**Hand-over after the visit: reception robot**

The customer is a start-up that rents out greeters for lobbies, showrooms and fair stands. Its first units must be with users this season, and details will change once guests have met them. It then needs 40 a year. This is a mid-priced product: cost matters, but being early matters more.

They want a yellow, egg-shaped reception robot that drives, talks, listens and shows a touch menu. It is their mascot, so wing-like ears, a silver crown and a red crest are fixed.

- It turns its face at least 50 degrees to each side and looks up at least 15 degrees.
- It stands no taller than 1,050 mm and passes a 650 mm gap with its head in any position. Two people lift it into a van: 25 kg at most.
- It drives at 0.6 m/s or more on flat indoor floors, over carpet edges and cable covers of 6 mm. It must notice people and must not drive off a stage.
- It works 8 hours on a charge. Their trial electronics and driving pattern average 33 W at 24 V.
- Their dock charges at 29.4 V and 2 A through two sprung contacts, 40 mm apart and 140 mm above the floor, which reach 20 mm forward.
- The menu is drawn for a 7 inch screen with a lit area of 152 x 96 mm.
- A guest taps the screen with 20 N. A guest who leans on the head puts 15 N m into it, and the same on the whole robot as a tipping moment. It must stay upright.
- Moving gaps at the neck must not trap a finger (ISO 13854, 25 mm).
- Staff must be able to stop all motion by hand while the menu stays on.
- A host changes the battery with one hand tool.

We are a small-batch workshop for machined frames and painted panels. Moulding tools cannot be paid for at this volume, and our deburring tumbler takes nothing longer than 300 mm.

The designer's answer:

**What guests do to it**

1. **Load cases.** The screen sits 0.71 m up on a face that leans back 15 degrees. A 20 N tap therefore tips the robot with 19.3 × 0.71 − 5.2 × 0.23 = 12.5 N m about the rear wheels. The leaning guest, at 15 N m, governs. I budget 20 kg without ballast; a sum of the pieces gives 22.4 kg, still to be weighed. Ballast adds 2.0 kg.

**Standing firm on a small round base**

2. **Two driven wheels amidships, four omni wheels at the ends.** The omni wheels (80 mm) touch the floor 157 mm ahead of the middle and 164 mm behind it, a base of 321 mm. At the budgeted 20 kg the front pair would carry about 43 N, and 43 × 0.321 = 14 N m would tip the robot backward. Four steel bars of 0.5 kg therefore hang under the base plate, two ahead of the drive axle and two behind it, and put 9.8 N on each pair. It then takes (43 + 9.8) × 0.321 = 17 N m at 22 kg, and (54 + 9.8) × 0.321 = 20 N m at 24.4 kg. Swivel castors of the same size with 30 mm of trail sweep a radius of 70 mm. Inside a hem that reaches 220 mm, their contacts can swing in to a 240 mm base: at 22 kg that gives 55 × 0.24 = 13 N m, too little.

3. **A sprung drive axle.** With fixed drive wheels, a front wheel on a 6 mm edge would lift the tyres 3 mm and lose all grip. Each drive therefore slides on a vertical profile rail, 8 mm up and 15 mm down. A spring (1.22 N/mm, pressed by 30 mm = 37 N) and the axle's own weight put about 53 N on each tyre. A 100 mm swing arm loses: 2.7 N m of drive torque would shift 27 N of that. A beam ties both drives into one axle, because the omni pairs stand only 102 and 72 mm apart and would let the body heel.

4. **Wheel drive.** The 24 V gear motors give 2.7 N m, or 2.7 / 0.07 = 39 N at each tyre. Grip at a friction of 0.6 is 53 × 0.6 = 32 N each, so a tyre slips before its motor stalls. A 6 mm edge needs 0.62 × 69 = 43 N at the rear pair, against 64 N from both tyres. At 95 rpm the 140 mm tyres run at 0.70 m/s. The tyre's middle plane lies between the centres of two 6001 bearings, which keeps the robot's weight off the gearbox.

**A day's energy, kept low**

5. **Pack and base plate.** The day needs 33 × 8 = 264 Wh. A 12 Ah pack of 288 Wh would miss that once it had lost a tenth of its capacity. The 24 V, 14 Ah pack holds 336 Wh, and 336 × 0.8 = 269 Wh after losing a fifth. Its 28 round cells of 3.5 Ah stand in four rows of seven, 130 x 74 x 65 mm, in a case of 170 x 100 x 75 mm. The pack lies on a 3.04 mm steel plate, whose 2.7 kg also sits low. The pack slides out through a 224 x 90 mm rear hatch, which carries the charging contacts in a recess. Extruded posts and aluminium decks stand on the plate, so the skins carry no frame load and can change after the first trials.

**An egg without moulding tools**

6. **Formed skins, printed details.** The egg is widest 170 mm up, so a closed skirt could not leave its form. Skirt, chest and back are vacuum-formed from 3 mm ABS as halves, parted at the flanks. Injection moulding loses on tooling. Smaller shapes are printed in ABS and painted. The arms are fixed pads that snap on over the side seams and their screws; moving arms are not asked for.

**A head that people lean on**

7. **Turning.** Two 40 x 52 mm thin bearings stand 26 mm apart between centres, so 15 N m loads each with 15 / 0.026 = 580 N, against a rating of 3.4 kN. Hanging the head on the motor's 6 mm shaft would stress it to 700 MPa. The motor gives 0.5 × 4 × 0.9 = 1.8 N m through a brass pinion and an acetal wheel. A 3 kg head of 0.05 kg m² that reaches 60 degrees/s in 0.2 s needs about 0.3 N m. Travel is 60 degrees each way, with hard stops at 65.

8. **Nodding.** A steel worm and a 30-tooth bronze wheel hold the head without power; a plain gear motor would let it sink. The drive gives 0.2 × 30 × 0.4 = 2.4 N m, enough to lift a 3 kg head whose centre lies up to 60 mm ahead of or behind the pivot (1.8 N m). Without a clutch, a leaning guest would put 15 / 0.0226 = 660 N on the worm. A slip clutch set to 4 N m limits this to 177 N. Two sleeves in slots, 30 mm from the pivot, then take the guest: 250 N each if both touch, or 59 MPa in a sleeve clamped by its M5 screw; one alone would see 117 MPa.

9. **Electronics in the head.** Screen, computer, camera and microphones sit together, so few leads cross the neck. They form one 10 mm loom on the turning axis, which twists between clips 299 mm apart. A loop beside the neck bracket takes up the nod.

**Seeing people and edges, and stopping**

10. **Sensors.** A laser scanner looks through the skirt's window, and nine ultrasonic sensors look out through the band and the hatch. Two of five drop sensors look 209 mm ahead of the front wheels. Braking at 1.5 m/s² takes 0.7² / 3 = 163 mm, plus about 20 mm of reaction.

11. **Stop button.** It sits behind the left shoulder and opens the supply of all four motors. The computer is fed through another fuse, ahead of the stop relay.

**Making 40 a year**

- Formed skins: openings are routed afterwards, and the halves keep 0.6 mm seams.
- Printed ABS: thin edges end blunt at 0.9 mm; the speaker box has a pitched ceiling, so it needs no supports.
- Laser-cut sheet metal: 1.9 to 3.04 mm stock, with an inner bend radius of one thickness. The 308 mm axle beam is too long for the tumbler, so its edges are chamfered on the mill. The base plate, board deck, screen plate and the pack strap's 305 mm blank are too long as well and are deburred by hand.
- Milled plates: bearing and motor seats open to one face and are cut in one set-up.
- Turned parts: the wheel hub's pilot and bearing seat come from one chucking.
- Posts, legs and rail uprights: sawn bar or profile, with tapped ends.
- Ballast: sawn 50 x 20 mm steel bar, tapped in one face.
- Gears: turned and hobbed.
- Bought: motors, bearings, rails, omni wheels, pack, sensors, screen and computer.

**Assembly and service**

1. Lower posts and rails go on the base plate, then both drives. The axle beam is tightened with both drives on their lower stops.
2. Add ballast bars, omni wheels, sensors, pack tray and loudspeakers.
3. Fit the board deck and upper posts, then the finished turning joint.
4. Fit rim, band and skirts, then pack and hatch.
5. Fit flank rails and collar, then the nodding bracket and head.
6. Chest and back slide on from the front and from behind, with the head in place; then the arm pads snap over their screws. For service these pieces come off first. A door in the back reaches the fuses.

**Check against the brief**

- Height: met, 952 mm of the 1,050 mm allowed.
- 650 mm gap: met. The body is 484 mm; the ear tips sweep about 560 mm with the head turned and looking up.
- Mass: not shown yet. The sum with ballast, 24.4 kg, lies only 0.6 kg under the 25 kg limit; the first robot must be weighed before release.
- Speed: met, 0.70 m/s where 0.6 m/s is asked. 6 mm edges: met by calculation, 43 N needed and 64 N at hand.
- 8 hours: met, 336 / 33 = 10.2 h with a new pack, and 269 / 33 = 8.1 h after it has lost a fifth of its capacity.
- Head travel: met, 60 degrees each way and 20 up, for 50 and 15.
- Tap: met by calculation. At worst, on the screen's upper edge with the face nodded down, it gives 19.9 × 0.74 − 1.7 × 0.23 = 14.3 N m, and tipping takes 17 N m. Leaning guest: the head's stops hold, at 117 MPa or less where mild steel yields at 235 MPa; tipping is to be tested. By calculation it takes 17 N m or more, against the guest's 15 N m; sideways the tyres alone hold 2 × 53 × 0.17 = 18 N m.
- Finger gap: met on the drawing, but tolerances can use up the 2 mm above the 25 mm limit, so it must be measured on the first head. The ends of the neck slot stay about 27 mm from the neck at both nod stops; a soft lip across the front end is meant to fold away from a finger. With a neck sleeve of 110 mm above its deck, the slot's back edge would come within about 15 mm of the collar at the upper stop. The sleeve therefore stands 122 mm high, which leaves 15 + 12 = 27 mm.
- Stage edge: missed. The forward drop sensors see two spots about 390 mm apart, so a hole or a stage corner between them is missed. More forward drop sensors must watch the path of every wheel; their number and aim have to be worked out, and each needs an input on the drive board. They must also look further ahead than 209 mm: at a friction of 0.3 the tyres brake the ballasted robot with only 2 × 53 × 0.3 = 32 N, which takes 24.4 × 0.7² / (2 × 32) = 0.187 m, plus 20 mm of reaction.
- People sensing, speech and hearing: to be tested.
- Manual stop: provided; its circuit is to be tested on the first boards.
- Dock contacts: met, 40 mm apart, 140 mm up and 8 mm inside the body's rearmost line, within the dock's 20 mm reach. Screen: met, 152 x 96 mm lit. Mascot features: met.
- Battery change: met with one hex key; two thumb screws free the pack.
- Cost: not costed; parts and work have to be priced at 40 a year.
- First units this season: not shown; delivery times have to be obtained.

Two weaknesses stay open. There is no parking brake, so the robot belongs on flat floors; the customer has yet to say whether it is ever parked on a slope, which would call for one. The worm's 4.8 degree lead must be tested for creep when greased; if it creeps, a thicker worm with less lead is needed.

The model that follows still lacks the further drop sensors. I hold back its release until they are in.

design.py (build123d, millimetres) builds the pieces and their assembly, and ends with product, the parts list, where each made piece names the folder of its shop programs. Its other words: bodies: what moves as one, the first standing still; joins: how the copies of a body hold; joints: a tree, each at 0 in the pose drawn; holds_by: the pair that keeps a setting, or hand, or load; stops: copies that meet at the end of a range; couples: gears, screws, belts and cables; rolls: how it runs on the floor; springs: their two ends; cables: drawn only; order: each copy with the way it comes from, and how far; show: about six seconds of the product at work; along: threaded on before the wire is fixed; yearly: how many are made in a year; spec: the ratings, loads, sizes and flows of such a product; drives: what moves each axis. Part 1 of 6:

FILE: design.py
import functools
import math
from bisect import bisect
from itertools import accumulate

from build123d import *


# ================================================================ sizes of the body's skin
SKIN = 3  # wall of the formed shells
SEAM = 0.6  # gap between neighbouring skins
BOND = 0.15  # glue line
LAND = 0.9  # printed edges end blunt, not in a feather
HEM_Z, BAND_LOW, BAND_TOP = 27, 222, 250
# height, reach to the front, reach to the back, half width
BODY = [(10, 213, 213, 179), (27, 220, 220, 192), (60, 231, 231, 212), (110, 240, 240, 231), (170, 242, 242, 241), (222, 239, 239, 239), (250, 235, 235, 235),
        (330, 210, 220, 215), (430, 172, 192, 182), (490, 140, 164, 152), (540, 106, 131, 119), (560, 91, 116, 104)]
ARCH_Y, ARCH_LEAN, ARCH_BOW = 227, 0.1, 320  # the wheel arch's face: at the hem, its slope, its radius in plan
ARCH_HALF, ARCH_HIGH, ARCH_Z, ARCH_BLEND = 108, 108, 16, (0.95, 1.44)
COVER_R, COVER_Z = 97, 12  # the wheel cover is a circle about a point near the floor
WINDOW_LONG, WINDOW_HIGH, WINDOW_Z = 306, 52, 91
SOUND_TURN, SOUND_Z = 19, 175
ARM_LOW, ARM_TOP, ARM_HALF, ARM_PROUD, ARM_BLEND, ARM_EDGE = 268, 507, 71, 23.5, 4, 1.06  # the pad's foot blends into the flank, out to ARM_EDGE times its size
BUTTON_TURN, BUTTON_Z, BUTTON_D, BUTTON_HIGH = 35, 436, 38, 7  # on the left breast
NECK_X = -13  # the neck stands a little behind the wheels
COLLAR_TOP, COLLAR_DISH, COLLAR_SIDE, COLLAR_FRONT, COLLAR_BACK, COLLAR_OUT = 539, 525, 524, 505, 516, 2.9
COLLAR_GAP, COLLAR_LIP = 3, 9  # chest and back slide out under the collar's hem; its black lip stands behind them
RIM_T = 6

# ================================================================ sizes of the head's skin
HEAD_TURN, FACE_LEAN, HEAD_LIFT = -40, 15, 12  # the whole head stands HEAD_LIFT above the heights given for it, to leave a finger room over the collar
HEAD = Location((NECK_X, 0, HEAD_LIFT), (0, 0, HEAD_TURN))  # x ahead of the face, y to its left
FACE_PLANE = Plane((80, 0, 701), (0, 1, 0), (math.cos(math.radians(FACE_LEAN)), 0, math.sin(math.radians(FACE_LEAN))))
FACE = FACE_PLANE.location  # x to the left, y up the face, z out of it
UPRIGHT = FACE.inverse()
HEAD_WALL = 2.5
# depth from the visor's edge, half width, top, bottom, widest line, fullness above and below it
SKULL = [(-262, 12, 46, 24, 35, 2, 2), (-256, 42, 72, -3, 35, 2, 2), (-235, 92, 114, -45, 34, 2.1, 2), (-195, 137, 156, -87, 32, 2.3, 2), (-140, 166, 181, -123, 28, 2.5, 1.95),
         (-90, 172, 182, -141, 23, 2.6, 1.9), (-40, 167, 162, -136, 15, 2.75, 2.05), (-15, 162, 138, -126, 7, 2.9, 2.35), (0, 157, 116, -117, 0, 3, 2.6)]
VISOR = [(0, 157, 116, -117, 0, 3, 2.6), (5, 152, 107, -111, 0, 3.1, 2.7), (10, 144, 96, -102, -1, 3.3, 2.9), (12, 135, 87, -93, -2, 3.5, 3.1)]
DISH = [(-2, 108, 68, -73, -3, 4.2, 4.2), (5, 118, 75, -81, -3, 3.9, 3.7), (13, 133, 86, -92, -2, 3.6, 3.2)]
HEAD_SEAM = -66
SCREEN_W, SCREEN_H, SCREEN_Y, CAMERA_Y = 152, 96, -3, 58
CROWN_HIGH, CROWN_FLOOR, CROWN_FRAME, RIB_PITCH, RIB_W, RIBS = 12, 5, 12, 18, 5.5, 16
# the crown's edge, across and up, seen from CROWN_VIEW above the face's normal
CROWN_VIEW = 40
CROWN_EDGE = [(0, 63), (60, 61), (110, 58), (136, 59), (148, 68), (149, 85), (133, 117), (98, 153), (50, 174), (0, 179)]
CROWN_LAND = [(56, 49), (66, 46), (80, 43), (95, 46), (120, 54.5), (150, 60.6), (185, 62.5)]  # from the side, in the same view: under this line the edge is taken off
POD_X, POD_Y, POD_Z, POD_SIZE, POD_TURN = -62, 162, 717, (51, 21, 72), 8
POD_FOOT, POD_FOOT_HIGH, POD_BLEND, POD_EDGE = (52, 78), 10, 4, 1.15  # the pod's foot blends into the head, out to POD_EDGE times its size
WING_SPLAY, WING_Y = 13, 173
# each feather: middle ahead and high, half length, half width, half thickness, rise
FEATHERS = [(-93, 785, 88, 28, 12, 40), (-84, 749, 62, 25, 11, 25), (-73, 721, 51, 22, 10, 11), (-63, 696, 44, 19, 9, -3)]
# the crest, row by row: height, front, back, half width
CREST = [(760, -30, -172, 9), (830, -10, -178, 11), (865, -2, -166, 11), (885, 0, -142, 10), (905, 0, -104, 9), (919, 0, -62, 8), (924, -8, -38, 4)]
BLADE = [(835, -24, -66, 20), (870, -14, -56, 19), (900, -8, -44, 15), (925, -4, -26, 9), (937, -3, -13, 4), (940, -5, -9, 1.5)]
BLADE_BACK = Plane((-47, 0, 850), (0, 1, 0), (3, 0, -1))  # where blade and crest meet
FLUTE_AT, FLUTE_SIZE, FLUTE_LEAN = (-1, 892), (11, 9, 40), 13  # a hollow runs up the blade's front
RIDGE_X, RIDGE_Z, RIDGE_SIZE = -88, 846, (40, 18, 32)

# ================================================================ sizes of bought units
# wheel motor
WHEEL_MOTOR_D = 42  # gearbox diameter
WHEEL_MOTOR_MOTOR = 41.8  # motor diameter
WHEEL_MOTOR_GEAR = 50  # gearbox length, longer with each stage
WHEEL_MOTOR_CAN = 67  # motor length behind it
WHEEL_MOTOR_ENC = 14  # encoder's length behind the motor
WHEEL_MOTOR_SHAFT = 8  # shaft diameter
WHEEL_MOTOR_FLAT = 7  # shaft thickness at the flat
WHEEL_MOTOR_CUT = 16  # length of the flat
WHEEL_MOTOR_E = 22  # shaft length from the front face
WHEEL_MOTOR_BOSS = 25  # centring boss diameter
WHEEL_MOTOR_BH = 2.5  # centring boss height
WHEEL_MOTOR_PCD = 32  # bolt circle
WHEEL_MOTOR_N = 4  # tapped holes
WHEEL_MOTOR_MS = 4  # thread of the holes
WHEEL_MOTOR_DEEP = 8  # depth of the holes
WHEEL_MOTOR_LEADS = 18  # between the two power leads, either side of the encoder's socket
# miniature profile rail 12 and its carriage
RAIL_W, RAIL_H, RAIL_LONG, RAIL_PITCH, RAIL_SINK = 12, 8, 100, 25, 4.5
CARRIAGE_W, CARRIAGE_H, CARRIAGE_LONG, CARRIAGE_GAP, CARRIAGE_SCREWS, CARRIAGE_DEEP = 27, 13, 34.7, 3, (10, 7.5), 3.5
# yaw motor
YAW_MOTOR_D = 37  # gearbox diameter
YAW_MOTOR_GEARS = 24  # gearbox length
YAW_MOTOR_CAN = 34.5  # motor diameter
YAW_MOTOR_CAN_L = 30.8  # motor length behind the gearbox
YAW_MOTOR_OFF = 7  # shaft from the gearbox's middle
YAW_MOTOR_SHAFT = 6  # shaft diameter
YAW_MOTOR_FLAT = 5.5  # shaft over its flat
YAW_MOTOR_SHAFT_L = 21  # shaft's end from the front
YAW_MOTOR_FLAT_L = 12  # length of the flat
YAW_MOTOR_BOSS = 12  # boss round the shaft, diameter
YAW_MOTOR_BOSS_H = 6  # boss height
YAW_MOTOR_RING = 31  # circle of the six M3 threads, diameter
YAW_MOTOR_ENCODER = 13  # length of the encoder, 0 without
# nod motor
NOD_MOTOR_D = 28  # gearbox diameter
NOD_MOTOR_MOTOR = 27.7  # motor diameter
NOD_MOTOR_GEAR = 27  # gearbox length, longer with each stage
NOD_MOTOR_CAN = 38  # motor length behind it
NOD_MOTOR_ENC = 0  # encoder's length behind the motor, without its plug; 0 without one
NOD_MOTOR_SHAFT = 6  # shaft diameter
NOD_MOTOR_FLAT = 5.5  # shaft thickness at the flat
NOD_MOTOR_CUT = 12  # length of the flat
NOD_MOTOR_E = 16  # shaft length from the front face
NOD_MOTOR_BOSS = 16  # centring boss diameter
NOD_MOTOR_BH = 2  # centring boss height
NOD_MOTOR_PCD = 22  # bolt circle
NOD_MOTOR_N = 4  # tapped holes
NOD_MOTOR_MS = 3  # thread of the holes
NOD_MOTOR_DEEP = 5  # depth of the holes
# omni wheel: it rolls ahead on its bearings and sideways on two rows of rollers, so it has no trail
OMNI_D = 80  # wheel diameter
OMNI_W = 34  # width over both rows
OMNI_ROLLER = (16, 22)  # diameter and length of a roller
OMNI_ROLLERS = 6  # rollers in a row
OMNI_BUSH = 38  # length of the bush that the axle screw clamps
OMNI_AXLE = 8  # axle screw
# nylon P-clips
CLIP_W, CLIP_T, CLIP_BEND, CLIP_HOLE, CLIP_LEG, CLIP_END = 10, 1.2, 1, 4.4, 8, 5  # the screw stands CLIP_LEG from the loom's side
CLIP_LEGS = 2 * CLIP_T + 0.2
# keyed panel sockets and their plugs: length, width, height before the panel, depth behind its face, the panel, the plug's body
HATCH_PLUG, NECK_PLUG = (36, 11.6, 10, 14, 1.9, 10), (10, 7, 8, 9, 2, 7)
# wave washer of the yaw bearings
WAVE_OD, WAVE_ID, WAVE_T, WAVE_HIGH = 51.6, 46, 0.6, 2.4  # it is 4.8 high when free
# loudspeaker
SPEAKER_W = 52  # frame's width, both ways
SPEAKER_DEEP = 32  # depth behind the flange
SPEAKER_CUT = 48  # cut-out
SPEAKER_PITCH = 42  # between the screw holes, both ways
SPEAKER_HOLE = 3.4  # screw hole
SPEAKER_TRAY = 18  # basket depth
SPEAKER_MAG = 40  # magnet diameter
SPEAKER_MAG_T = 8  # magnet thickness
SPEAKER_MAG_ID = 20  # magnet's hole
SPEAKER_PLATE = 3  # thickness of each steel plate at the magnet
# stop button
STOP_D = 22  # threaded body in the hole
STOP_COLLAR = 29.5  # collar diameter
STOP_COLLAR_H = 11  # collar height
STOP_HEAD = 30  # mushroom head diameter
STOP_HEAD_H = 19  # head height
STOP_RISE = 39  # head's top above the panel, without a key
STOP_TRAVEL = 5  # travel to the latch
STOP_KEY_D = 0  # lock barrel in the head, 0 for twist release
STOP_PANEL = 2  # panel thickness that it is drawn for
STOP_MAX_PANEL = 5  # thickest panel
STOP_NUT = 29  # fixing ring diameter
STOP_NUT_H = 6  # fixing ring height
STOP_DEEP = 47  # depth behind the panel's front, without solder tabs
STOP_BLOCK_W = 10  # width of one contact block
STOP_BLOCK_L = 38  # length of the contact blocks
STOP_BLOCKS = 1  # contact blocks side by side
STOP_SCREW = 5.5  # head of a terminal screw, turned from behind (0: solder tabs)
STOP_TERM_W = 0  # solder tab's width (0: screw terminals)
STOP_TERM_T = 0  # solder tab's thickness
STOP_TERM_L = 0  # solder tab's length
# main switch
SWITCH_L = 31  # rim length, in front of the panel
SWITCH_W = 25  # rim width
SWITCH_RIM = 2.2  # rim thickness
SWITCH_CUT_L = 28.5  # cut-out length
SWITCH_CUT_W = 22  # cut-out width
SWITCH_PANEL_MIN = 0.8  # thinnest panel
SWITCH_PANEL_MAX = 3  # thickest panel
SWITCH_DEPTH = 17  # body depth behind the panel's front, without the tabs
SWITCH_TILT = 8  # tilt of the rocker to either side
SWITCH_TAB_W = 6.3  # width of the push-on tabs
SWITCH_TAB_L = 9  # length of the tabs
SWITCH_TABS = [(0, 0), (10, 0)]  # tabs' places, x and y
# grommet of the base plate
PLATE_GROMMET_HOLE = 20  # hole in the panel
PLATE_GROMMET_T = 3  # panel thickness
PLATE_GROMMET_BORE = 15  # bore, for the cable
PLATE_GROMMET_OD = 25  # flange diameter
PLATE_GROMMET_F = 2  # flange thickness, each side
PLATE_GROMMET_H = 7  # height over all
PLATE_GROMMET_SKIN = 0  # skin that closes the bore at the outer face, 0 if open
# grommet of the board deck
DECK_GROMMET_HOLE = 30  # hole in the panel
DECK_GROMMET_T = 2  # panel thickness
DECK_GROMMET_BORE = 24  # bore, for the cable
DECK_GROMMET_OD = 37  # flange diameter
DECK_GROMMET_F = 2.2  # flange thickness, each side
DECK_GROMMET_H = 6.4  # height over all
DECK_GROMMET_SKIN = 0  # skin that closes the bore at the outer face, 0 if open

# ================================================================ sizes of the inside
GAUGE_11, GAUGE_13, GAUGE_14 = 3.04, 2.28, 1.9  # stock sheet
PITCH_OF = {2: 0.4, 3: 0.5, 4: 0.7, 5: 0.8, 8: 1.25, 12: 1, 22: 1.5}
CLEAR = {3: 3.4, 4: 4.5, 5: 5.5}
INSERT_LONG, CLINCH_HOLE, STANDOFF_HOLE = {3: 5, 4: 6}, 5.4, 4.2
SEAT = 0.014  # a bearing's seat is this much under its size (N7)
DOWEL_D, DOWEL_LONG = 3, 12  # ISO 2338
# each dowel is paired with a diamond pin of its size, whose head takes up 0.1 of error in the holes' distance
DIAMOND_D, DIAMOND_LAND, DIAMOND_W, DIAMOND_HEAD = 2.96, 0.5, 2, 4.5
UP, DOWN, AHEAD, BACK, LEFT, RIGHT = (0, 0, 1), (0, 0, -1), (1, 0, 0), (-1, 0, 0), (0, 1, 0), (0, -1, 0)
SIDES = {"left": 1, "right": -1}
CORNERS = [(1, 1), (1, -1), (-1, 1), (-1, -1)]

# frame
OMNI_AT = [(157, 51), (-164, 36)]  # as far ahead and behind as the hem allows, and close together: the drive axle holds the robot up sideways
LEG_W, LEG_T, LEG_UNDER, LEG_SCREWS = 25.4, 22.225, 11, 14  # each omni wheel stands on a leg, which ends LEG_UNDER below its axle
PLATE_D, PLATE_Z = 424, 105
BALLAST, BALLAST_AT, BALLAST_SCREWS = (64, 50, 20), (84, 63), 44  # four steel bars under the base plate, against tipping; their screws pass beside the pack's tray
PLATE_TOP = PLATE_Z + GAUGE_11
BAY_HALF, BAY_Y = 75, 140
POST, LOWER_POST, UPPER_POST, LOWER_POST_AT, UPPER_POST_AT = 20, 107, 260, (72, 98), (45, 85)  # the pack slides out between the lower posts
DECK_D, DECK_Z = 452, PLATE_TOP + LOWER_POST
DECK_TOP = DECK_Z + GAUGE_14
NECK_DECK_D, NECK_DECK_Z = 244, DECK_TOP + UPPER_POST
NECK_DECK_TOP = NECK_DECK_Z + GAUGE_11
PLATE_GROMMETS, DECK_CABLE_AT = [(100, 22), (100, -22), (-124, 100), (-124, -100)], (130, 88)
HANGER_D, SIDE_HANGER, FRONT_HANGER, REAR_HANGER, PILLAR_D = 9.525, (95, 160), (182, 92), (-193, 74), 12.7  # the end hangers back the hem, and make the rim a skid against tipping
BAND_SCREW_R, BAND_SCREW_TURNS, BAND_FOOT, SONAR_TURNS, SONAR_D = 216, (12, 80), 4, (20, 62), 10
SONAR_Z = (BAND_LOW + BAND_TOP) / 2
BLOCK_TURN, BLOCK_REACH, BLOCK_PAD = 51, 36, (50, 60)
COVER_SCREW, COVER_TONGUE = (72, 204), 24
COLLAR_SCREW_R, COLLAR_FOOT = 58, 4
FLANK_W, FLANK_SPAN, FLANK_FOOT, FLANK_FOOT_X, FLANK_FOOT_Y, FLANK_HEAD_Y = 44, (262, 510), 6, 29, 175, 111  # a rail behind each side seam carries chest, back and arm pad
FLANK_TURN, FLANK_SCREW_Z = 4, (310, 465)
ARM_PEGS, PEG_D, PEG_HOLE, PEG_BARB, PEG_SLIT, PEG_SEAT = [(-12, 45), (12, -45)], 8, 8.3, 0.5, (2.4, 19), 7.5
STOP_TURN, STOP_Z, STOP_HOLE = 160, 415, 40  # behind the left shoulder
HATCH_W, HATCH_H, HATCH_R, HATCH_Z, HATCH_FLOOR, HATCH_SCREW_Y, HATCH_SEAT = 224, 90, 12, 154, -226, 99, -200  # the pack passes the hatch's opening
HATCH_WALL, SWITCH_PANEL, PORT_Z, SWITCH_Y, JACK_Y, CONTACT_Y, CONTACT_Z = 2.6, 1.8, 166, -28, 28, 20, 140
HATCH_CLIP, HATCH_SOCKET = (-206, 42, 150), (-170, -76)  # the hatch's loom runs in a loop from a clip on it to a socket under the board deck
DOOR_W, DOOR_H, DOOR_R, DOOR_Z, DOOR_WALL = 180, 90, 14, 331, 2.6  # a door in the back, to the fuses
DOOR_TURN, DOOR_SEAT, DOOR_FOOT, DOOR_SCREWS = 161, -8, 4, [(0, -30), (0, 30)]

# drives
WHEEL_D, TRACK, TYRE_W, RIM_D = 140, 340, 28, 120
AXLE_Z = WHEEL_D / 2
CARRIER_Y, CARRIER_T, BUMP, DROOP = 152, 7.94, 8, 15  # each drive slides up and down on a rail, so its torque leaves the tyre's load alone
CARRIER_EDGE, BEAM_W, BEAM_Z, BEAM_SCREWS, BEAM_CHAMFER = 35, 40, -2, 28, 0.4  # a beam makes one sprung axle of both drives: the robot cannot heel without lifting a tyre
RAIL_Y, RAIL_Z, CARRIAGES_Z = CARRIER_Y - CARRIER_T - CARRIAGE_H, (PLATE_TOP + DECK_Z) / 2, (144, 186)
UPRIGHT_W, UPRIGHT_T, UPRIGHT_DOWELS = 25.4, 22.225, 17  # its end screws pass behind the rail's threads
SPRING_X, SPRING_Y, SPRING_D, SPRING_WIRE, SPRING_COILS, SPRING_FREE, SPRING_POST = 36, 130, 24, 1.8, 8, 85, 82.5
SEAT_W, SEAT_T, SEAT_LONG, SEAT_SCREWS, BUMP_T = 28.575, 9.525, 28, 19, 3
SEAT_Z, POST_END = PLATE_TOP + BUMP_T + DROOP, PLATE_TOP + SPRING_POST
SPRING_FITTED = POST_END - SEAT_Z - SEAT_T
BUMP_LONG = SPRING_FITTED - BUMP
CARRIER = [(-20, -34), (20, -34), (CARRIER_EDGE, -26), (CARRIER_EDGE, 22), (17, 52), (17, 130), (-17, 130), (-17, 82), (-52, 70), (-52, 50), (-CARRIER_EDGE, 22), (-CARRIER_EDGE, -26)]  # from the axle
HUB_PCD, HUB_FLANGE, HUB_PILOT, PILOT_DEEP, AXLE_SET_Z, KEY_Z, KEY_LONG = 54, 9, 46, 3, 4.5, 38.5, 10
TYRE_Z = TRACK / 2 - TYRE_W / 2 - CARRIER_Y  # like all sizes along the axle, from the carrier's outer face
WHEEL_BEARINGS_Z, CIRCLIP_GROOVE, CIRCLIP_T = (20, 12), (29.4, 1.3), 1.2  # DIN 472 28
# turned outlines: radius, place along the axis, chamfer
HUB = [(21, -2.5, 0.3), (HUB_PILOT / 2 - 0.02, -2.5, 0.4), (HUB_PILOT / 2 - 0.02, 0), (33, 0, 0.4), (33, HUB_FLANGE, 0.4), (19, HUB_FLANGE), (19, 31, 0.5), (12, 31, 0.4), (12, 28),
       (14 - SEAT / 2, 28), (14 - SEAT / 2, 1, 0.5), (21, 1)]
AXLE = [(0, 16), (4, 16), (4, -3, 0.4), (10, -3, 0.4), (10, 9.5, 0.3), (8, 9.5), (8, 12), (6, 12), (6, 44.5, 0.5), (0, 44.5)]
WHEEL_RIM = [(56, 4, 0.5), (RIM_D / 2, 4, 0.8), (RIM_D / 2, 38, 0.8), (15, 38), (15, 45, 0.5), (6, 45, 0.4), (6, 33, 0.4), (56, 33)]
WHEEL_SPACER = [(6.05, 28), (8, 28, 0.2), (8, 33, 0.2), (6.05, 33)]

# what the base carries
PACK, PACK_PAD, SIDE_PAD, FOAM_SQUEEZE = (100, 170, 75), 4, 2, 0.25
STRAP_W, STRAP_SCREW, STRAP_TONGUE, KEEPER_SCREW, KEEPER_T = 50, (-68, 15), 70, (79, 15), 7
TRAY_SPAN, TRAY_RUNWAY, TRAY_SCREWS, RUNNER_Y, RUNNER_W, RUNNER_T = (-190, 86), 56, [(30, 72), (-30, 72), (-178, 31)], 46, 18, 4
SCANNER_X, SCANNER_SCREWS = 160, (20, 20)
DROP_SCREWS, DROP_EAR = 24, 3.6
DROP_AT = [(213, 118), (213, -118), (196, 180)]  # radius and bearing of those that look straight down: behind and outside each tyre, and at the back
WEDGE_R, WEDGE_TURN, WEDGE_AIM, WEDGE_SCREWS, WEDGE_FACE, WEDGE_TILT = 199, 34, 23, 20, (9, 13), 30  # two more look ahead and down through the window
SPEAKER_R, BOX_DEEP, BOX_W, BOX_TOP, BOX_FLOOR, BOX_SCREW, BOX_LEAD_Y = 226, 46, 60, 206, 4, (-54, 9), -34
BRACKET_W, BRACKET_SCREWS = 18, (-179, -168)
BOARD_T, BOARD_STANDOFF, BOARD_INSET = 1.6, 12, 5
POWER_BOARD, POWER_AT, DRIVE_BOARD, DRIVE_AT = (110, 120), (-135, 0), (130, 130), (128, 0)
BOARD_TOP = DECK_Z + BOARD_STANDOFF + BOARD_T
FAN_W, FAN_T, FAN_HOLES = 60, 15, 50
# the sockets of both boards, from each board's middle
POWER_SOCKETS = {"pack": (-30, -52), "switch": (8, -51), "cells": (-48, -30), "charge": (-49, -12), "dock": (-49, 4), "motors": (48, -16), "logic": (49, 7), "head": (47, 38), "stop": (-24, 53), "fan": (14, 54)}
DRIVE_SOCKETS = {"motors": (-58, -16), "logic": (-59, 7), "data": (-48, 12), "yaw": (6, 59), "pitch": (6, -59), "yaw angle": (26, 59), "pitch angle": (26, -59), "home": (38, 59), "scanner": (40, -59),
                 "hatch sonar": (58, 0), "rear drop": (46, 8), "beacon": (46, -8),
                 **{f"{side} {name}": (x, s * y) for side, s in SIDES.items() for name, x, y in (
                     ("wheel", -46, 58), ("encoder", -20, 59), ("front sonar", 58, 12), ("sonar", 58, 24), ("flank sonar", 58, 36), ("rear sonar", 58, 48), ("front drop", 46, 40), ("drop", 46, 26))}}
TIE_Z, TIE_ROOM = (300, 350), 5
LOOM_D, BRANCH_D = 10, 8  # over their braided sleeves: the looms of hatch and neck, and the neck loom's branch to the head
LOOM_BAR_Z, LOOM_BAR_W = 325, 20  # a bar across the rear posts holds the neck's loom under the bore

# neck, turning; heights from the neck deck's top
YAW_RANGE, YAW_MODULE, YAW_TEETH, PINION_TEETH, BACKLASH = 60, 1, 80, 20, 0.1
YAW_CENTRES = YAW_MODULE * (YAW_TEETH + PINION_TEETH) / 2
SUPPORT_SCREW_R, GEAR_SCREW_R, RETAINER_SCREW_R, FOOT_SCREW_R = 35, 26, 17, 21
SLEEVE_TOP, GEAR_Z, GEAR_W, SLEEVE_END, RETAINER_T = 122, 11.5, 8, -28, 6
# the retainer clamps both inner rings and their spacer on a sliding journal, which ends YAW_DRAW short of it;
# the upper outer ring is pressed in, and the lower one slides (H7) under a wave washer, which preloads the pair with 60 N
YAW_BEARING_W, YAW_BEARINGS_Z, YAW_JOURNAL_R, YAW_DRAW = 7, (SLEEVE_END, -2), 19.99, 0.5
YAW_SEAT_R, YAW_SLIDE_R, WAVE_Z = 26 - SEAT / 2, 26.01, SLEEVE_END + YAW_BEARING_W
SUPPORT = [(YAW_SLIDE_R, SLEEVE_END, 0.5), (30, SLEEVE_END, 0.8), (30, 0), (40, 0, 0.4), (40, 5, 0.4), (YAW_SEAT_R, 5, 0.5), (YAW_SEAT_R, -2), (24, -2), (24, WAVE_Z + WAVE_HIGH), (YAW_SLIDE_R, WAVE_Z + WAVE_HIGH)]
YAW_SPACER = [(20.05, WAVE_Z, 0.2), (21.8, WAVE_Z, 0.2), (21.8, YAW_BEARINGS_Z[1], 0.2), (20.05, YAW_BEARINGS_Z[1], 0.2)]
SLEEVE = [(14, SLEEVE_END + YAW_DRAW, 0.4), (YAW_JOURNAL_R, SLEEVE_END + YAW_DRAW, 0.5), (YAW_JOURNAL_R, 5), (21.98, 5, 0.3), (21.98, GEAR_Z + GEAR_W), (31, GEAR_Z + GEAR_W, 0.4), (31, 29.5, 0.4), (26, 29.5), (26, SLEEVE_TOP, 0.5),
          (15.98, SLEEVE_TOP), (15.98, SLEEVE_TOP + 3, 0.4), (14, SLEEVE_TOP + 3, 0.4)]
RETAINER = [(14, SLEEVE_END - RETAINER_T, 0.4), (23.5, SLEEVE_END - RETAINER_T, 0.4), (23.5, SLEEVE_END - 2, 0.3), (21.8, SLEEVE_END - 2), (21.8, SLEEVE_END, 0.2), (14, SLEEVE_END, 0.4)]
YAW_GEAR = [(22, 0, 0.4), (YAW_MODULE * (YAW_TEETH + 2) / 2, 0), (YAW_MODULE * (YAW_TEETH + 2) / 2, GEAR_W), (22, GEAR_W, 0.4)]
PINION = [(3, 3.5, 0.3), (8, 3.5, 0.3), (8, 10.5), (YAW_MODULE * (PINION_TEETH + 2) / 2, 10.5), (YAW_MODULE * (PINION_TEETH + 2) / 2, 20.5), (3, 20.5, 0.3)]
PINION_SET_Z = 7.6
LIMIT_Z = SLEEVE_END - RETAINER_T - GAUGE_14
STOP_POST_R, STOP_POST_TURN, STOP_POST_LONG, ANGLE_R, HOME_R, SENSOR_SCREWS = 48, 80, 42.5, 25, 44, 16  # the posts' length leaves 1 between magnet ring and sensor
STOP_POST = [(0, 0), (PILLAR_D / 2, 0, 0.4), (PILLAR_D / 2, STOP_POST_LONG, 0.4), (0, STOP_POST_LONG)]
MAGNET_T, MAGNET_SEAT = 3, 1.5
MAGNET_HUB = [(14, 0, 0.3), (26, 0, 0.3), (26, MAGNET_SEAT), (20.95, MAGNET_SEAT), (20.95, MAGNET_SEAT + 2.5, 0.3), (19.9, MAGNET_SEAT + 2.5), (19.9, MAGNET_SEAT), (14, MAGNET_SEAT, 0.3)]
BRIDGE_Z = -GAUGE_11 - STOP_POST_LONG - GAUGE_14
LINER_D, LINER_BORE, LINER_FLANGE, LINER_END = 27.6, 23, 31.6, -48  # it lines the whole bore, and reaches past the retainer's screws

# neck, nodding; heights from the pivot
NOD_UP, NOD_DOWN, NOD_OVER, PIVOT_Z = 20, 10, 3, 690
FOOT_Z = NECK_DECK_TOP + SLEEVE_TOP - HEAD_LIFT - PIVOT_Z
FOOT_LONG, FOOT_T, CHEEK_Y, CHEEK_T, FOOT_SIDE_X = 64, 12, 24, 7.94, 25
WORM_MODULE, WORM_TEETH, WORM_D, WORM_LONG, WORM_WHEEL_W, WORM_PLAY = 1.5, 30, 18, 32, 10, 0.2
WORM_ANGLE = math.degrees(math.asin(WORM_MODULE / WORM_D))
WORM_LEAD = math.pi * WORM_MODULE / math.cos(math.radians(WORM_ANGLE))
WORM_WHEEL_R = WORM_TEETH * WORM_LEAD / (2 * math.pi)
WORM_X = -(WORM_WHEEL_R + WORM_D / 2)
SPUR_MODULE, SPUR_TEETH = 1, 30
NOD_MOTOR_X, NOD_MOTOR_SUNK = WORM_X - SPUR_MODULE * SPUR_TEETH, 4
SHELF_Z, CAP_Z, SHELF_T, SHELF_LONG, CAP_FRONT, CAP_BACK = -36, 28, 8, 24, -19.5, -80
SHELF_SCREWS, SHELF_DOWELS, CAP_SCREWS, CAP_DOWELS = (WORM_X,), (WORM_X - 8, WORM_X + 8), (-26, -72), (-35, -63)
WORM_END_PLAY, WORM_CHAMFER = 0.08, 3.6  # both ends of the thread are chamfered to under its root, so that it runs out blunt
WORM = [(0, -33), (3, -33, 0.4), (3, WORM_END_PLAY - CAP_Z), (4.3, WORM_END_PLAY - CAP_Z), (4.3, -26), (6.5, -26, 0.4), (6.5, -WORM_LONG / 2),
        (WORM_D / 2 + WORM_MODULE, -WORM_LONG / 2, WORM_CHAMFER), (WORM_D / 2 + WORM_MODULE, WORM_LONG / 2, WORM_CHAMFER),
        (6.5, WORM_LONG / 2), (6.5, 26, 0.4), (4.3, 26), (4.3, CAP_Z), (3, CAP_Z), (3, 48, 0.4), (0, 48)]
NOD_PIN_R, BOSS_R, CROSS_PIN_D, CROSS_PIN_WALL = 5, 10, 4, 0.8  # ISO 8752 spring pins hold both hubs
# the slip clutch: a nut presses the wheel onto the pin's collar through two nested disc springs and a keyed washer; 1720 N x 0.12 x 9.75 on two faces slips at 4 N m
CLUTCH_BORE, CLUTCH_R, CLUTCH_THREAD, CLUTCH_FLAT, CLUTCH_THREAD_Y = 13, 12.4, 12, 0.9, (8, 20)
DISC_SPRING, DISC_CONE = (25, 12.2, 0.9), 0.17  # DIN 2093 B 25; its free cone of 0.7 is pressed to this
WORM_WHEEL = [(CLUTCH_BORE / 2, -WORM_WHEEL_W / 2, 0.4), (WORM_WHEEL_R + WORM_MODULE, -WORM_WHEEL_W / 2), (WORM_WHEEL_R + WORM_MODULE, WORM_WHEEL_W / 2), (CLUTCH_BORE / 2, WORM_WHEEL_W / 2, 0.4)]
SPUR_Z, SPUR_SET_Z, HUB_PIN_Y, FLAT_DEEP = 36.5, 3, 40, 0.5
SPUR = [(3, 0, 0.3), (7.5, 0, 0.3), (7.5, 6), (SPUR_MODULE * (SPUR_TEETH + 2) / 2, 6), (SPUR_MODULE * (SPUR_TEETH + 2) / 2, 12), (3, 12, 0.3)]
FRAME_Y, NOD_HUB_R, NOD_STOP_R, NOD_STOP_D, NOD_STOP_LONG, MAGNET_Y = 52, 12.2, 30, 10, 23, -16
NOD_BEARING_Y = CHEEK_Y + CHEEK_T - 5
NOD_HUB_Y = CHEEK_Y + CHEEK_T + 0.15  # the end play takes up the plates' tolerance
NOD_HUB = [(NOD_PIN_R, NOD_HUB_Y), (6.2, NOD_HUB_Y), (6.2, 33), (BOSS_R, 33, 0.4), (BOSS_R, 47), (16, 47, 0.4), (16, FRAME_Y, 0.4), (NOD_PIN_R, FRAME_Y, 0.4)]
NOD_PIN = [(0, -56), (4, -56, 0.5), (4, -51.5), (NOD_PIN_R, -51.5, 0.5), (NOD_PIN_R, -NOD_BEARING_Y), (6, -NOD_BEARING_Y, 0.3), (6, MAGNET_Y), (8, MAGNET_Y, 0.3), (8, -9), (CLUTCH_R, -9, 0.4),
           (CLUTCH_R, -WORM_WHEEL_W / 2, 0.3), (CLUTCH_BORE / 2 - 0.02, -WORM_WHEEL_W / 2), (CLUTCH_BORE / 2 - 0.02, 3.7), (CLUTCH_THREAD / 2, 4.5), (CLUTCH_THREAD / 2, CLUTCH_THREAD_Y[1], 0.6),
           (NOD_PIN_R, CLUTCH_THREAD_Y[1]), (NOD_PIN_R, 51.5, 0.5), (4, 51.5), (4, 56, 0.5), (0, 56)]
CHEEK = [(-FOOT_LONG / 2, FOOT_Z), (FOOT_LONG / 2, FOOT_Z), (FOOT_LONG / 2, FOOT_Z + 16), (16, -62), (16, 14), (-14, CAP_Z + SHELF_T), (CAP_BACK, CAP_Z + SHELF_T), (CAP_BACK, CAP_Z - 8), (-48, SHELF_Z - 4),
         (-22, -62), (-FOOT_LONG / 2, FOOT_Z + 16)]
NOD_SENSOR_Z = -13
NECK_SLOT = (-106, 84, 60)
LIP_Z, LIP_RISE, LIP_EDGE, LIP_T, LIP_LAP = 556.5, 25, 7, 1, 8  # a soft lip closes the slot's round front end, and folds away from a finger
HOLDER_SCREW_X, HOLDER_FOOT, HOLDER_CLIP_Z, HOLDER_SOCKET = 24, 4, 10, (-31, -15.5, 34)  # on the neck's foot: the loom's upper clip, and the socket of nod motor and angle sensor

# inside the head; across, up and out of the face
PANE_Z, PANE_T, PANE = -2, 2, (112, 72, -77, -3, 4.2, 4.2)
PANE_CLEAR, LENS_D = 1.5, 6  # round screen and lens; the pane's seat and the screws between can put them 0.9 off
SCREEN_FRAME, SCREEN_GASKET_T, SCREEN_GASKET_GAP = (166, 106), 1, 0.65  # foam on the screen's frame closes that gap to dust
HEAD_CLIP = (-46, -62)  # the head's loom, on the frame's left flange
SCREEN_PLATE_Z, WEB_STANDOFF, COMPUTER_LIFT = -14, 30, 8
SCREEN_PLATE_BACK = SCREEN_PLATE_Z - GAUGE_11
WEB_Z = SCREEN_PLATE_BACK - WEB_STANDOFF
FACE_LUGS, VISOR_BOSSES, SCREEN_SCREWS, COMPUTER_SCREWS, COMPUTER_Y = (145, 24), (125, 42), (72, 42), (55, 31), 8
WEB_SCREWS = [(x, y) for x in (-40, 40) for y in (-46, 62)]
CAMERA_SCREWS, MICROPHONE_Y, MICROPHONE_SCREWS, MICROPHONES_AT = 13, 110, 27, (-36, -18, 18, 36)
MICROPHONE_Z, MICROPHONE_MOUTH = SCREEN_PLATE_Z + 4, 132
MICROPHONE_UNIT, GASKET_T, DUCT_Y = (84, 12, 8), 2, MICROPHONE_Y + 7.4  # a foam gasket seals each capsule to its own duct in the forehead
SKULL_SCREWS = [(side * x, y) for side in (1, -1) for x, y in ((85, 151), (134, -58))]
WELL_MOUTH = (-122, -166)  # of the lower and the upper screws
EAR_PEGS, EAR_SEAT, PEG_PAD = [(POD_X, POD_Z - 22), (POD_X, POD_Z + 28)], 162, 4
CREST_PEGS = [(-66, 845), (-138, 812)]


def smooth(rows, at):
    """The row at that place, on curves that pass through the given rows."""
    k = min(max(bisect([r[0] for r in rows], at) - 1, 0), len(rows) - 2)

    def slope(i, c):
        a, b, d = rows[max(i - 1, 0)], rows[i], rows[min(i + 1, len(rows) - 1)]
        if a is b or b is d:
            return (d[c] - a[c]) / (d[0] - a[0])
        return ((b[c] - a[c]) / (b[0] - a[0]) * (d[0] - b[0]) + (d[c] - b[c]) / (d[0] - b[0]) * (b[0] - a[0])) / (d[0] - a[0])

    h = rows[k + 1][0] - rows[k][0]
    t = (at - rows[k][0]) / h
    return [(1 + 2 * t) * (1 - t) ** 2 * rows[k][c] + t * (1 - t) ** 2 * h * slope(k, c) + t * t * (3 - 2 * t) * rows[k + 1][c] + t * t * (t - 1) * h * slope(k + 1, c) for c in range(1, len(rows[0]))]


def cos(degrees):
    return math.cos(math.radians(degrees))


def sin(degrees):
    return math.sin(math.radians(degrees))


def polar(radius, degrees):
    return radius * cos(degrees), radius * sin(degrees)


def egg(turn, z):
    """A point of the body's skin, so many degrees from the front; the wheel arches blend out of it."""
    front, back, wide = smooth(BODY, z)
    x, y = (front if cos(turn) > 0 else back) * cos(turn), wide * sin(turn)
    t = min(max((ARCH_BLEND[1] - math.hypot(x / ARCH_HALF, (z - ARCH_Z) / ARCH_HIGH)) / (ARCH_BLEND[1] - ARCH_BLEND[0]), 0), 1)
    proud = ARCH_Y + ARCH_LEAN * (z - HEM_Z) - x * x / (2 * ARCH_BOW) - abs(y)
    return Vector(x, y + math.copysign(t ** 3 * (10 - 15 * t + 6 * t * t), y) * proud, z)


def egg_normal(turn, z):
    return (egg(turn + 0.2, z) - egg(turn - 0.2, z)).cross(egg(turn, z + 1) - egg(turn, z - 1)).normalized()


def egg_point(turn, z, depth=0):
    """The point at height z that lies depth under the skin."""
    at = z
    for _ in range(3 if depth else 0):
        at = z + depth * egg_normal(turn, at).Z
    point = egg(turn, at) - egg_normal(turn, at) * depth if depth else egg(turn, z)
    return Vector(point.X, point.Y, z)


def egg_plane(turn, z, depth=0):
    """The plane that touches the skin there: z out of it, x level."""
    out = egg_normal(turn, z)
    return Plane(egg(turn, z) - out * depth, Vector(0, 0, 1).cross(out), out)


def ring(points):
    return Face(Wire([Edge.make_spline(points, periodic=True, parameters=list(range(len(points) + 1)))]))


@functools.cache
def egg_body(z0, z1, depth=0, first=0, last=360):
    """The body between two heights and two bearings, depth under the skin."""
    fine = z0 < BAND_LOW - 50
    levels, steps = max(round((z1 - z0) / (12 if fine else 36)), 3), max(round((last - first) / (2.5 if fine else 10)), 6)
    sections = []
    for z in (z0 + (z1 - z0) * k / levels for k in range(levels + 1)):
        points = [egg_point(first + (last - first) * k / steps, z, depth) for k in range(steps + 1)]
        chord = Edge.make_line(points[-1], points[0]) if last - first < 360 else None
        sections.append(Face(Wire([Edge.make_spline(points, parameters=list(range(steps + 1))), chord])) if chord else ring(points[:-1]))
    with BuildPart() as part:
        loft(sections)
    return part.part


def oval(z, half, top, bottom, mid, above, below, count=40):
    """Points round a full oval at depth z, at even steps from its bottom."""
    fine = []
    for t in (k - 90 for k in range(361)):
        high, n = (top - mid, above) if sin(t) > 0 else (mid - bottom, below)
        r = (abs(cos(t)) ** n + abs(sin(t)) ** n) ** (-1 / n)
        fine.append(Vector(half * r * cos(t), mid + high * r * sin(t), z))
    run = [0, *accumulate((b - a).length for a, b in zip(fine, fine[1:]))]
    spots = [(bisect(run, s := run[-1] * k / count) - 1, s) for k in range(count)]
    return [fine[i] + (fine[i + 1] - fine[i]) * ((s - run[i]) / (run[i + 1] - run[i])) for i, s in spots]


def spaced(rows, count):
    """Rows at even steps along the outline: a loft through uneven sections bulges."""
    run = [0, *accumulate(math.hypot(b[0] - a[0], max(abs(v - u) for u, v in zip(a[1:4], b[1:4]))) for a, b in zip(rows, rows[1:]))]
    return [smooth([(s, *r) for s, r in zip(run, rows)], run[-1] * k / (count - 1)) for k in range(count)]


def grown(rows, by):
    """The rows of a skin that lies so far outside the given one."""
    out = []
    for k, r in enumerate(rows):
        a, b = rows[max(k - 1, 0)], rows[min(k + 1, len(rows) - 1)]
        slopes = [(b[i] - a[i]) / (b[0] - a[0]) * way for i, way in ((1, 1), (2, 1), (3, -1))]
        mean = (2 * slopes[0] + slopes[1] + slopes[2]) / 4
        shift = -by * mean / math.hypot(1, mean)
        out.append((r[0] + shift, *(r[i + 1] + way * (by * math.hypot(1, s) + shift * s) for i, (s, way) in enumerate(zip(slopes, (1, 1, -1)))), *r[4:]))
    return out


def lofted(rows):
    with BuildPart() as part:
        loft([ring(oval(*r)) for r in rows])
    return part.part


@functools.cache
def skull(by=0):
    """The head behind the visor, or a body that lies so far outside it; the room inside ends a little behind the visor's edge."""
    rows = spaced(SKULL, 22)
    return lofted(grown(rows, by) if by else rows)


@functools.cache
def brow(by):
    """Forehead and visor as one body, grown by so much: the crown lies on it."""
    return lofted(grown(spaced([*SKULL[4:], *VISOR[1:]], 16), by))


def ellipsoid(a, b, c):
    with BuildPart() as part:
        Sphere(1, rotation=(0, 90, 0))
        scale(by=(a, b, c))
    return part.part


def upright_loft(rows, count=10):
    """A body through level ellipses: height, front, back, half width."""
    with BuildPart() as part:
        for z, front, back, half in spaced(rows, count):
            with BuildSketch(Plane(((front + back) / 2, 0, z))):
                add(ring([Vector((front - back) / 2 * cos(t), half * sin(t)) for t in range(0, 360, 30)]))
        loft()
    return part.part


def half_shell(z0, z1, way):
    """A formed half of the body, front (1) or back (-1), parted at the flanks."""
    span = (-100, 100) if way > 0 else (80, 280)
    with BuildPart() as part:
        add(egg_body(z0, z1, 0, *span))
        add(egg_body(z0 - 2, z1 + 2, SKIN, *span), mode=Mode.SUBTRACT)
        split(bisect_by=Plane.YZ.offset(way * SEAM / 2), keep=Keep.TOP if way > 0 else Keep.BOTTOM)
    return part.part


def arm_plane():
    """Through the left arm pad's edge: y up the flank, z out of it."""
    low, top = egg(90, ARM_LOW), egg(90, ARM_TOP)
    return Plane((low + top) / 2, (-1, 0, 0), (top - low).cross(Vector(1, 0, 0))), (top - low).length / 2


def flank_height(x, y):
    """How far the skin lies over the arm pad's plane at that place of it."""
    plane, z = arm_plane()[0], 0
    for _ in range(8):
        spot = plane.from_local_coords((x, y, z))
        front, back, wide = smooth(BODY, spot.Z)
        z += (wide * math.sqrt(1 - (spot.X / (front if spot.X > 0 else back)) ** 2) - spot.Y) * plane.z_dir.Y
    return z


def arm_body(less=0):
    """The pad's dome over its plane, with its foot blended into the flank; or the room so far under it."""
    long = arm_plane()[1] - 2

    def height(x, y):
        dome = max(ARM_PROUD * (1 - math.hypot(x / ARM_HALF, y / long) ** 3), -40)
        return flank_height(x, y) + (dome - less if less else 0.6 + (dome + math.hypot(dome, ARM_BLEND)) / 2)

    sections = []
    for y in (1.1 * long * k / 20 for k in range(-20, 21)):
        points = [Vector(x, y, height(x, y)) for x in (1.1 * ARM_HALF * k / 16 for k in range(-16, 17))]
        floor = Wire.make_polygon([points[-1], (points[-1].X, y, -100), (points[0].X, y, -100), points[0]], close=False)
        sections.append(Face(Wire([Edge.make_spline(points, parameters=list(range(len(points)))), *floor.edges()])))
    with BuildPart() as part:
        loft(sections)
        with BuildSketch():
            Ellipse(ARM_EDGE * ARM_HALF, ARM_EDGE * long)
        extrude(amount=90, both=True, mode=Mode.INTERSECT)
    return part.part


HEM = Edge.make_three_point_arc((-160, COLLAR_BACK - 3), (NECK_X - 15, COLLAR_SIDE), (140, COLLAR_FRONT - 2))  # the collar's hem rises over the shoulders


def hem_height(x):
    return HEM.arc_center.Y + math.sqrt(HEM.radius ** 2 - (x - HEM.arc_center.X) ** 2)


def under_hem(lower=0):
    """What lies more than so far under the collar's hem."""
    with BuildPart() as part:
        with BuildSketch(Plane.XZ):
            with BuildLine():
                arc = ThreePointArc([(x, hem_height(x) - lower) for x in (-250, 0, 250)])
                Polyline(arc @ 1, (250, 0), (-250, 0), arc @ 0)
            make_face()
        extrude(amount=250, both=True)
    return part.part


def collar_body():
    def upright(depth, lower=0):
        """A prism on the line that runs so far under the hem and so deep under the skin."""
        points = []
        for turn in range(0, 360, 10):
            z = COLLAR_SIDE
            for _ in range(4):
                spot = egg_point(turn, z, depth)
                z = hem_height(spot.X) - lower
            points.append(Vector(spot.X, spot.Y, COLLAR_FRONT - 20))
        return Solid.extrude(ring(points), (0, 0, 70))

    with BuildPart() as lip:
        add(egg_body(COLLAR_FRONT - COLLAR_LIP - 6, COLLAR_TOP, SKIN + 0.3))
        add(upright(SKIN + 1.2, COLLAR_LIP), mode=Mode.INTERSECT)
        add(under_hem(COLLAR_LIP), mode=Mode.SUBTRACT)
    with BuildPart() as below:  # the lip's root stands square to the hem
        add(under_hem())
        add(upright(SKIN + 0.9, COLLAR_GAP), mode=Mode.SUBTRACT)
    with BuildPart() as part:
        add(egg_body(COLLAR_FRONT - 6, COLLAR_TOP, -COLLAR_OUT))
        add(upright(LAND - COLLAR_OUT), mode=Mode.INTERSECT)
        add(below.part, mode=Mode.SUBTRACT)
        add(under_hem(COLLAR_GAP + 1), mode=Mode.SUBTRACT)
        add(lip.part)
        add(collar_dish(), mode=Mode.SUBTRACT)
    return part.part


def collar_dish(lower=0):
    """What lies above the collar's dished top and its rounded rim."""
    with BuildPart() as part:
        with BuildSketch(Plane.XZ.shift_origin((NECK_X, 0, -lower))):
            with BuildLine():
                top = Spline((20, COLLAR_DISH), (70, COLLAR_DISH + 6), (112, COLLAR_TOP - 0.6), (124, COLLAR_TOP - 3), (132, COLLAR_TOP - 9))
                Polyline(top @ 1, (170, COLLAR_TOP - 9), (170, COLLAR_TOP + 20), (0, COLLAR_TOP + 20), (0, COLLAR_DISH), top @ 0)
            make_face()
        revolve(axis=Axis((NECK_X, 0, 0), (0, 0, 1)))
    return part.part


CROWN_PLANE = Plane((0, 0, 0), (1, 0, 0), (0, sin(CROWN_VIEW), cos(CROWN_VIEW)))


def crown_outline(inset=0):
    points = [Vector(x, y) for x, y in CROWN_EDGE] + [Vector(-x, y) for x, y in CROWN_EDGE[-2:0:-1]]
    edge = Edge.make_spline(points, periodic=True)
    inside = [edge @ (k / 48) + Vector(0, 0, 1).cross(edge % (k / 48)) * inset * (0.35 + 0.65 * abs((edge % (k / 48)).X)) for k in range(48)]
    return ring(inside)


def crown_pad(low, high, inset):
    with BuildPart() as part:
        with BuildSketch(CROWN_PLANE.offset(-10)):
            add(crown_outline(inset))
        extrude(amount=140)
        add(brow(high), mode=Mode.INTERSECT)
        add(brow(low), mode=Mode.SUBTRACT)
    return part.part


def skull_side(x, z):
    """How far the head's left side lies from its middle, at that place of the upright head."""
    _, y, depth = (UPRIGHT * Pos(x, 0, z)).position
    half, top, bottom, mid, above, below = smooth(SKULL, depth)
    high, n = (top - mid, above) if y > mid else (mid - bottom, below)
    return half * (1 - abs((y - mid) / high) ** n) ** (1 / n)


def ear_foot():
    def side(x, z):
        dome = max(POD_FOOT_HIGH * (1 - math.hypot(x / POD_FOOT[0], z / POD_FOOT[1]) ** 3), -40)
        return skull_side(POD_X + x, POD_Z + z) + 1.4 + (dome + math.hypot(dome, POD_BLEND)) / 2

    long, high = (POD_EDGE * size for size in POD_FOOT)
    sections = []
    for z in ((high + 2) * k / 12 for k in range(-12, 13)):
        points = [Vector(POD_X + x, side(x, z), POD_Z + z) for x in ((long + 2) * k / 10 for k in range(-10, 11))]
        floor = Wire.make_polygon([points[-1], *((p.X, 20, p.Z) for p in (points[-1], points[0])), points[0]], close=False)
        sections.append(Face(Wire([Edge.make_spline(points, parameters=list(range(len(points)))), *floor.edges()])))
    with BuildPart() as part:
        loft(sections)
        with BuildSketch(Plane.XZ.shift_origin((POD_X, 0, POD_Z))):
            Ellipse(long, high)
        extrude(amount=-2 * POD_Y, mode=Mode.INTERSECT)
    return part.part


def ear_body():
    """The left ear: a pod on a blended foot, with four feathers, splayed from the head."""
    wing = Location((POD_X, WING_Y, 0), (0, 0, -WING_SPLAY))
    with BuildPart() as part:
        add(Pos(POD_X, POD_Y, POD_Z) * Rot(Z=POD_TURN) * ellipsoid(*POD_SIZE))
        for x, z, long, wide, thick, rise in FEATHERS:
            add(wing * Pos(x - POD_X, 3, z) * Rot(Y=rise) * ellipsoid(long, thick, wide))
        add(ear_foot())
    return part.part


# ================================================================ features
def at(point, out=UP, x=None):
    """The place at that point whose z points out."""
    return (Plane(point, x, out) if x else Plane(point, z_dir=out)).location


def tapped(m, point, along, depth, blind=False):
    return {"at": point, "along": along, "d": m, "depth": depth, "kind": "tap", "blind": blind}


def drilled(d, point, along, depth):
    return {"at": point, "along": along, "d": d, "depth": depth, "kind": "drill", "blind": False}

def reamed(d, point, along, depth, blind=False):
    return {**drilled(d, point, along, depth), "kind": "ream", "blind": blind}


def cut_holes(holes):
    """Cuts the holes in the piece that is being built; under a blind thread or reamed hole the drill's own hole runs on."""
    tools = []
    for h in holes:
        place, lead = Plane(h["at"], z_dir=h["along"]), 0.5 if h["blind"] else 1
        tools.append(Solid.make_cylinder(h["d"] / 2, h["depth"] + lead, place.offset(-lead)))
        if h["blind"]:
            core, deep = (h["d"] - PITCH_OF[h["d"]], h["depth"] + 3 * PITCH_OF[h["d"]]) if h["kind"] == "tap" else (h["d"] - 0.3, h["depth"] + 0.5)
            tools += [Solid.make_cylinder(core / 2, deep, place), Solid.make_cone(core / 2, 0, 0.3 * core, place.offset(deep))]
    add(tools, mode=Mode.SUBTRACT)


def rod(d, z0, z1, places=((0, 0),), mode=Mode.ADD, plane=Plane.XY):
    """Adds or cuts round bosses between two heights."""
    add([Solid.make_cylinder(d / 2, z1 - z0, Plane(plane.from_local_coords((x, y, z0)), plane.x_dir, plane.z_dir)) for x, y in places], mode=mode)


def block(x, y, z, mode=Mode.ADD):
    """Adds or cuts a block between pairs of x, y and z."""
    add(Solid.make_box(abs(x[1] - x[0]), abs(y[1] - y[0]), abs(z[1] - z[0]), Plane((min(x), min(y), min(z)))), mode=mode)


def four(x, y, centre=(0, 0)):
    return [(centre[0] + a * x, centre[1] + b * y) for a, b in CORNERS]


def pair(apart):
    return [(0, -apart / 2), (0, apart / 2)]


def both(*places):
    """Those places, and their twins on the right side."""
    return [(x, side * y) for side in (1, -1) for x, y in places]


def circle_of(radius, count, first=0):
    return [polar(radius, first + 360 * k / count) for k in range(count)]


def chamfered(outline):
    """A turned outline with its chamfers cut."""
    points = []
    for k, p in enumerate(outline):
        ends = (outline[k - 1], outline[(k + 1) % len(outline)]) if len(p) > 2 else ()
        points += [tuple(p[i] + (q[i] - p[i]) * p[2] / math.dist(p[:2], q[:2]) for i in (0, 1)) for q in ends] or [p]
    return points


def turned(outline):
    with BuildPart() as part:
        with BuildSketch(Plane.XZ):
            with BuildLine():
                Polyline(chamfered(outline), close=True)
            make_face()
        revolve(axis=Axis.Z)
    return part.part


def rounded(points, radius):
    with BuildSketch() as sketch:
        with BuildLine():
            FilletPolyline(points, radius=radius, close=True)
        make_face()
    return sketch.sketch


def folded(line, t):
    """The section of a sheet that lies to the left of a line with square corners; the inner radius is one thickness."""
    ways = [(Vector(b) - Vector(a)).normalized() for a, b in zip(line, line[1:])]
    lefts = [Vector(0, 0, 1).cross(w) * t for w in ways]
    other = [Vector(p) + (lefts[k - 1] if k else Vector()) + (lefts[k] if k < len(lefts) else Vector()) for k, p in enumerate(line)]
    with BuildSketch() as sketch:
        with BuildLine():
            Polyline(*line, *other[::-1], close=True)
        make_face()
        for k in range(1, len(line) - 1):
            inner, outer = (other[k], Vector(line[k]))[::1 if ways[k - 1].cross(ways[k]).Z > 0 else -1]
            for corner, radius in ((inner, t), (outer, 2 * t)):
                fillet(sketch.vertices().sort_by_distance(corner)[0], radius)
    return sketch.sketch


def oval_face(half, top, bottom, mid, above, below, more=0):
    return ring(oval(0, half + more, top + more, bottom - more, mid, above, below))


def tooth_outline(module, teeth, play=BACKLASH, helix=0):
    """Involute teeth of 20 degrees; one points along x."""
    radius, angle = module * teeth / 2 / cos(helix), math.atan(math.tan(math.radians(20)) / cos(helix))
    base, tip, root = radius * math.cos(angle), radius + module, radius - 1.25 * module

    def half(r):
        roll = math.acos(base / max(r, base))
        return math.degrees(math.pi / (2 * teeth) - play / (2 * radius) + math.tan(angle) - angle - math.tan(roll) + roll)

    foot, edges, step = max(base, root), [], 360 / teeth
    for turn in (step * k for k in range(teeth)):
        for side in (-1, 1):
            edges.append(Edge.make_three_point_arc(*(polar(r, turn + side * half(r)) for r in (foot, (foot + tip) / 2, tip))))
            if foot > root:
                edges.append(Edge.make_line(polar(root, turn + side * half(root)), polar(foot, turn + side * half(foot))))
        edges.append(Edge.make_three_point_arc(*(polar(tip, turn + side * half(tip)) for side in (-1, 0, 1))))
        edges.append(Edge.make_three_point_arc(polar(root, turn + half(root)), polar(root, turn + step / 2), polar(root, turn + step - half(root))))
    return Face(Wire.combine(edges)[0])


def gear(blank, module, teeth, z0, z1, holes, helix=0):
    """A turned blank with teeth between two heights."""
    twist = math.degrees((z1 - z0) * sin(helix) / (module * teeth / 2))
    with BuildPart() as part:
        add(turned(blank))
        rod(module * (teeth + 8), z0, z1, mode=Mode.SUBTRACT)
        start = Pos(0, 0, z0) * Rot(Z=-twist / 2) * tooth_outline(module, teeth, BACKLASH, helix)
        add(Solid.extrude_linear_with_rotation(start, (0, 0, z0), (0, 0, z1 - z0), twist) if helix else Solid.extrude(start, (0, 0, z1 - z0)))
        bore = [p for p in chamfered(blank) if p[0] < blank[0][0] + 0.5]
        add(turned([(0, bore[1][1]), bore[1], bore[0], bore[-1], bore[-2], (0, bore[-2][1])]), mode=Mode.SUBTRACT)
        cut_holes(holes)
    return part.part


# ================================================================ base and frame
def skirt_block_place(k):
    """On the base plate, at the block's screw; x points at the skirt."""
    turn = (BLOCK_TURN, -BLOCK_TURN, 180 - BLOCK_TURN, BLOCK_TURN - 180)[k]
    point, out = egg(turn, PLATE_TOP + 12), egg_normal(turn, PLATE_TOP + 12)
    out = Vector(out.X, out.Y, 0).normalized()
    return Plane(Vector(point.X, point.Y, PLATE_TOP) - out * BLOCK_REACH, out, UP).location


def speaker_place(side):
    """On the base plate, under the loudspeaker's face; x points out."""
    return Location((*polar(SPEAKER_R, side * SOUND_TURN), PLATE_TOP), (0, 0, side * SOUND_TURN))


def flat(place, point=(0, 0, 0)):
    return tuple((place * Pos(*point)).position)[:2]


OMNI_WHEELS, HANGERS = both(*OMNI_AT), four(*SIDE_HANGER) + both(FRONT_HANGER, REAR_HANGER)
LEG_SCREW_AT = both(*((x + k * LEG_SCREWS / 2, y + (OMNI_BUSH + LEG_T) / 2) for x, y in OMNI_AT for k in (-1, 1)))
SKIRT_SCREWS = [flat(skirt_block_place(k)) for k in range(4)]
SPRINGS, UPRIGHTS = [(s * SPRING_X, s * SPRING_Y) for s in SIDES.values()], both((0, RAIL_Y - UPRIGHT_T / 2))  # the right drive is the left one, turned round
UPRIGHT_DOWEL_AT = [(k * UPRIGHT_DOWELS / 2, y) for _, y in UPRIGHTS for k in (-1, 1)]
BALLAST_SCREW_AT = [(x + k * BALLAST_SCREWS / 2, y) for x, y in four(*BALLAST_AT) for k in (-1, 1)]
BOX_SCREW_AT = [flat(speaker_place(side), (BOX_SCREW[0], k * BOX_SCREW[1], 0)) for side in (1, -1) for k in (-1, 1)]
BRACKET_SCREW_AT = both(*((x, HATCH_SCREW_Y) for x in BRACKET_SCREWS))
DROPS = [Location((*polar(radius, turn), PLATE_Z), (0, 0, turn)) * Rot(X=180) for radius, turn in DROP_AT]
WEDGES = [Location((*polar(WEDGE_R, s * WEDGE_TURN), PLATE_TOP), (0, 0, s * WEDGE_AIM)) for s in SIDES.values()]
DROP_SCREW_AT = [flat(place, (*p, 0)) for place in DROPS for p in pair(DROP_SCREWS)]
WEDGE_SCREW_AT = [flat(place, (*p, 0)) for place in WEDGES for p in pair(WEDGE_SCREWS)]
PLATE_HOLES = [hole(d, (x, y, GAUGE_11), DOWN, GAUGE_11) for hole, d, places in (
    (tapped, 3, both(KEEPER_SCREW) + BOX_SCREW_AT + BRACKET_SCREW_AT + DROP_SCREW_AT), (tapped, 4, both(STRAP_SCREW, *TRAY_SCREWS)), (reamed, DOWEL_D, UPRIGHT_DOWEL_AT)) for x, y in places]
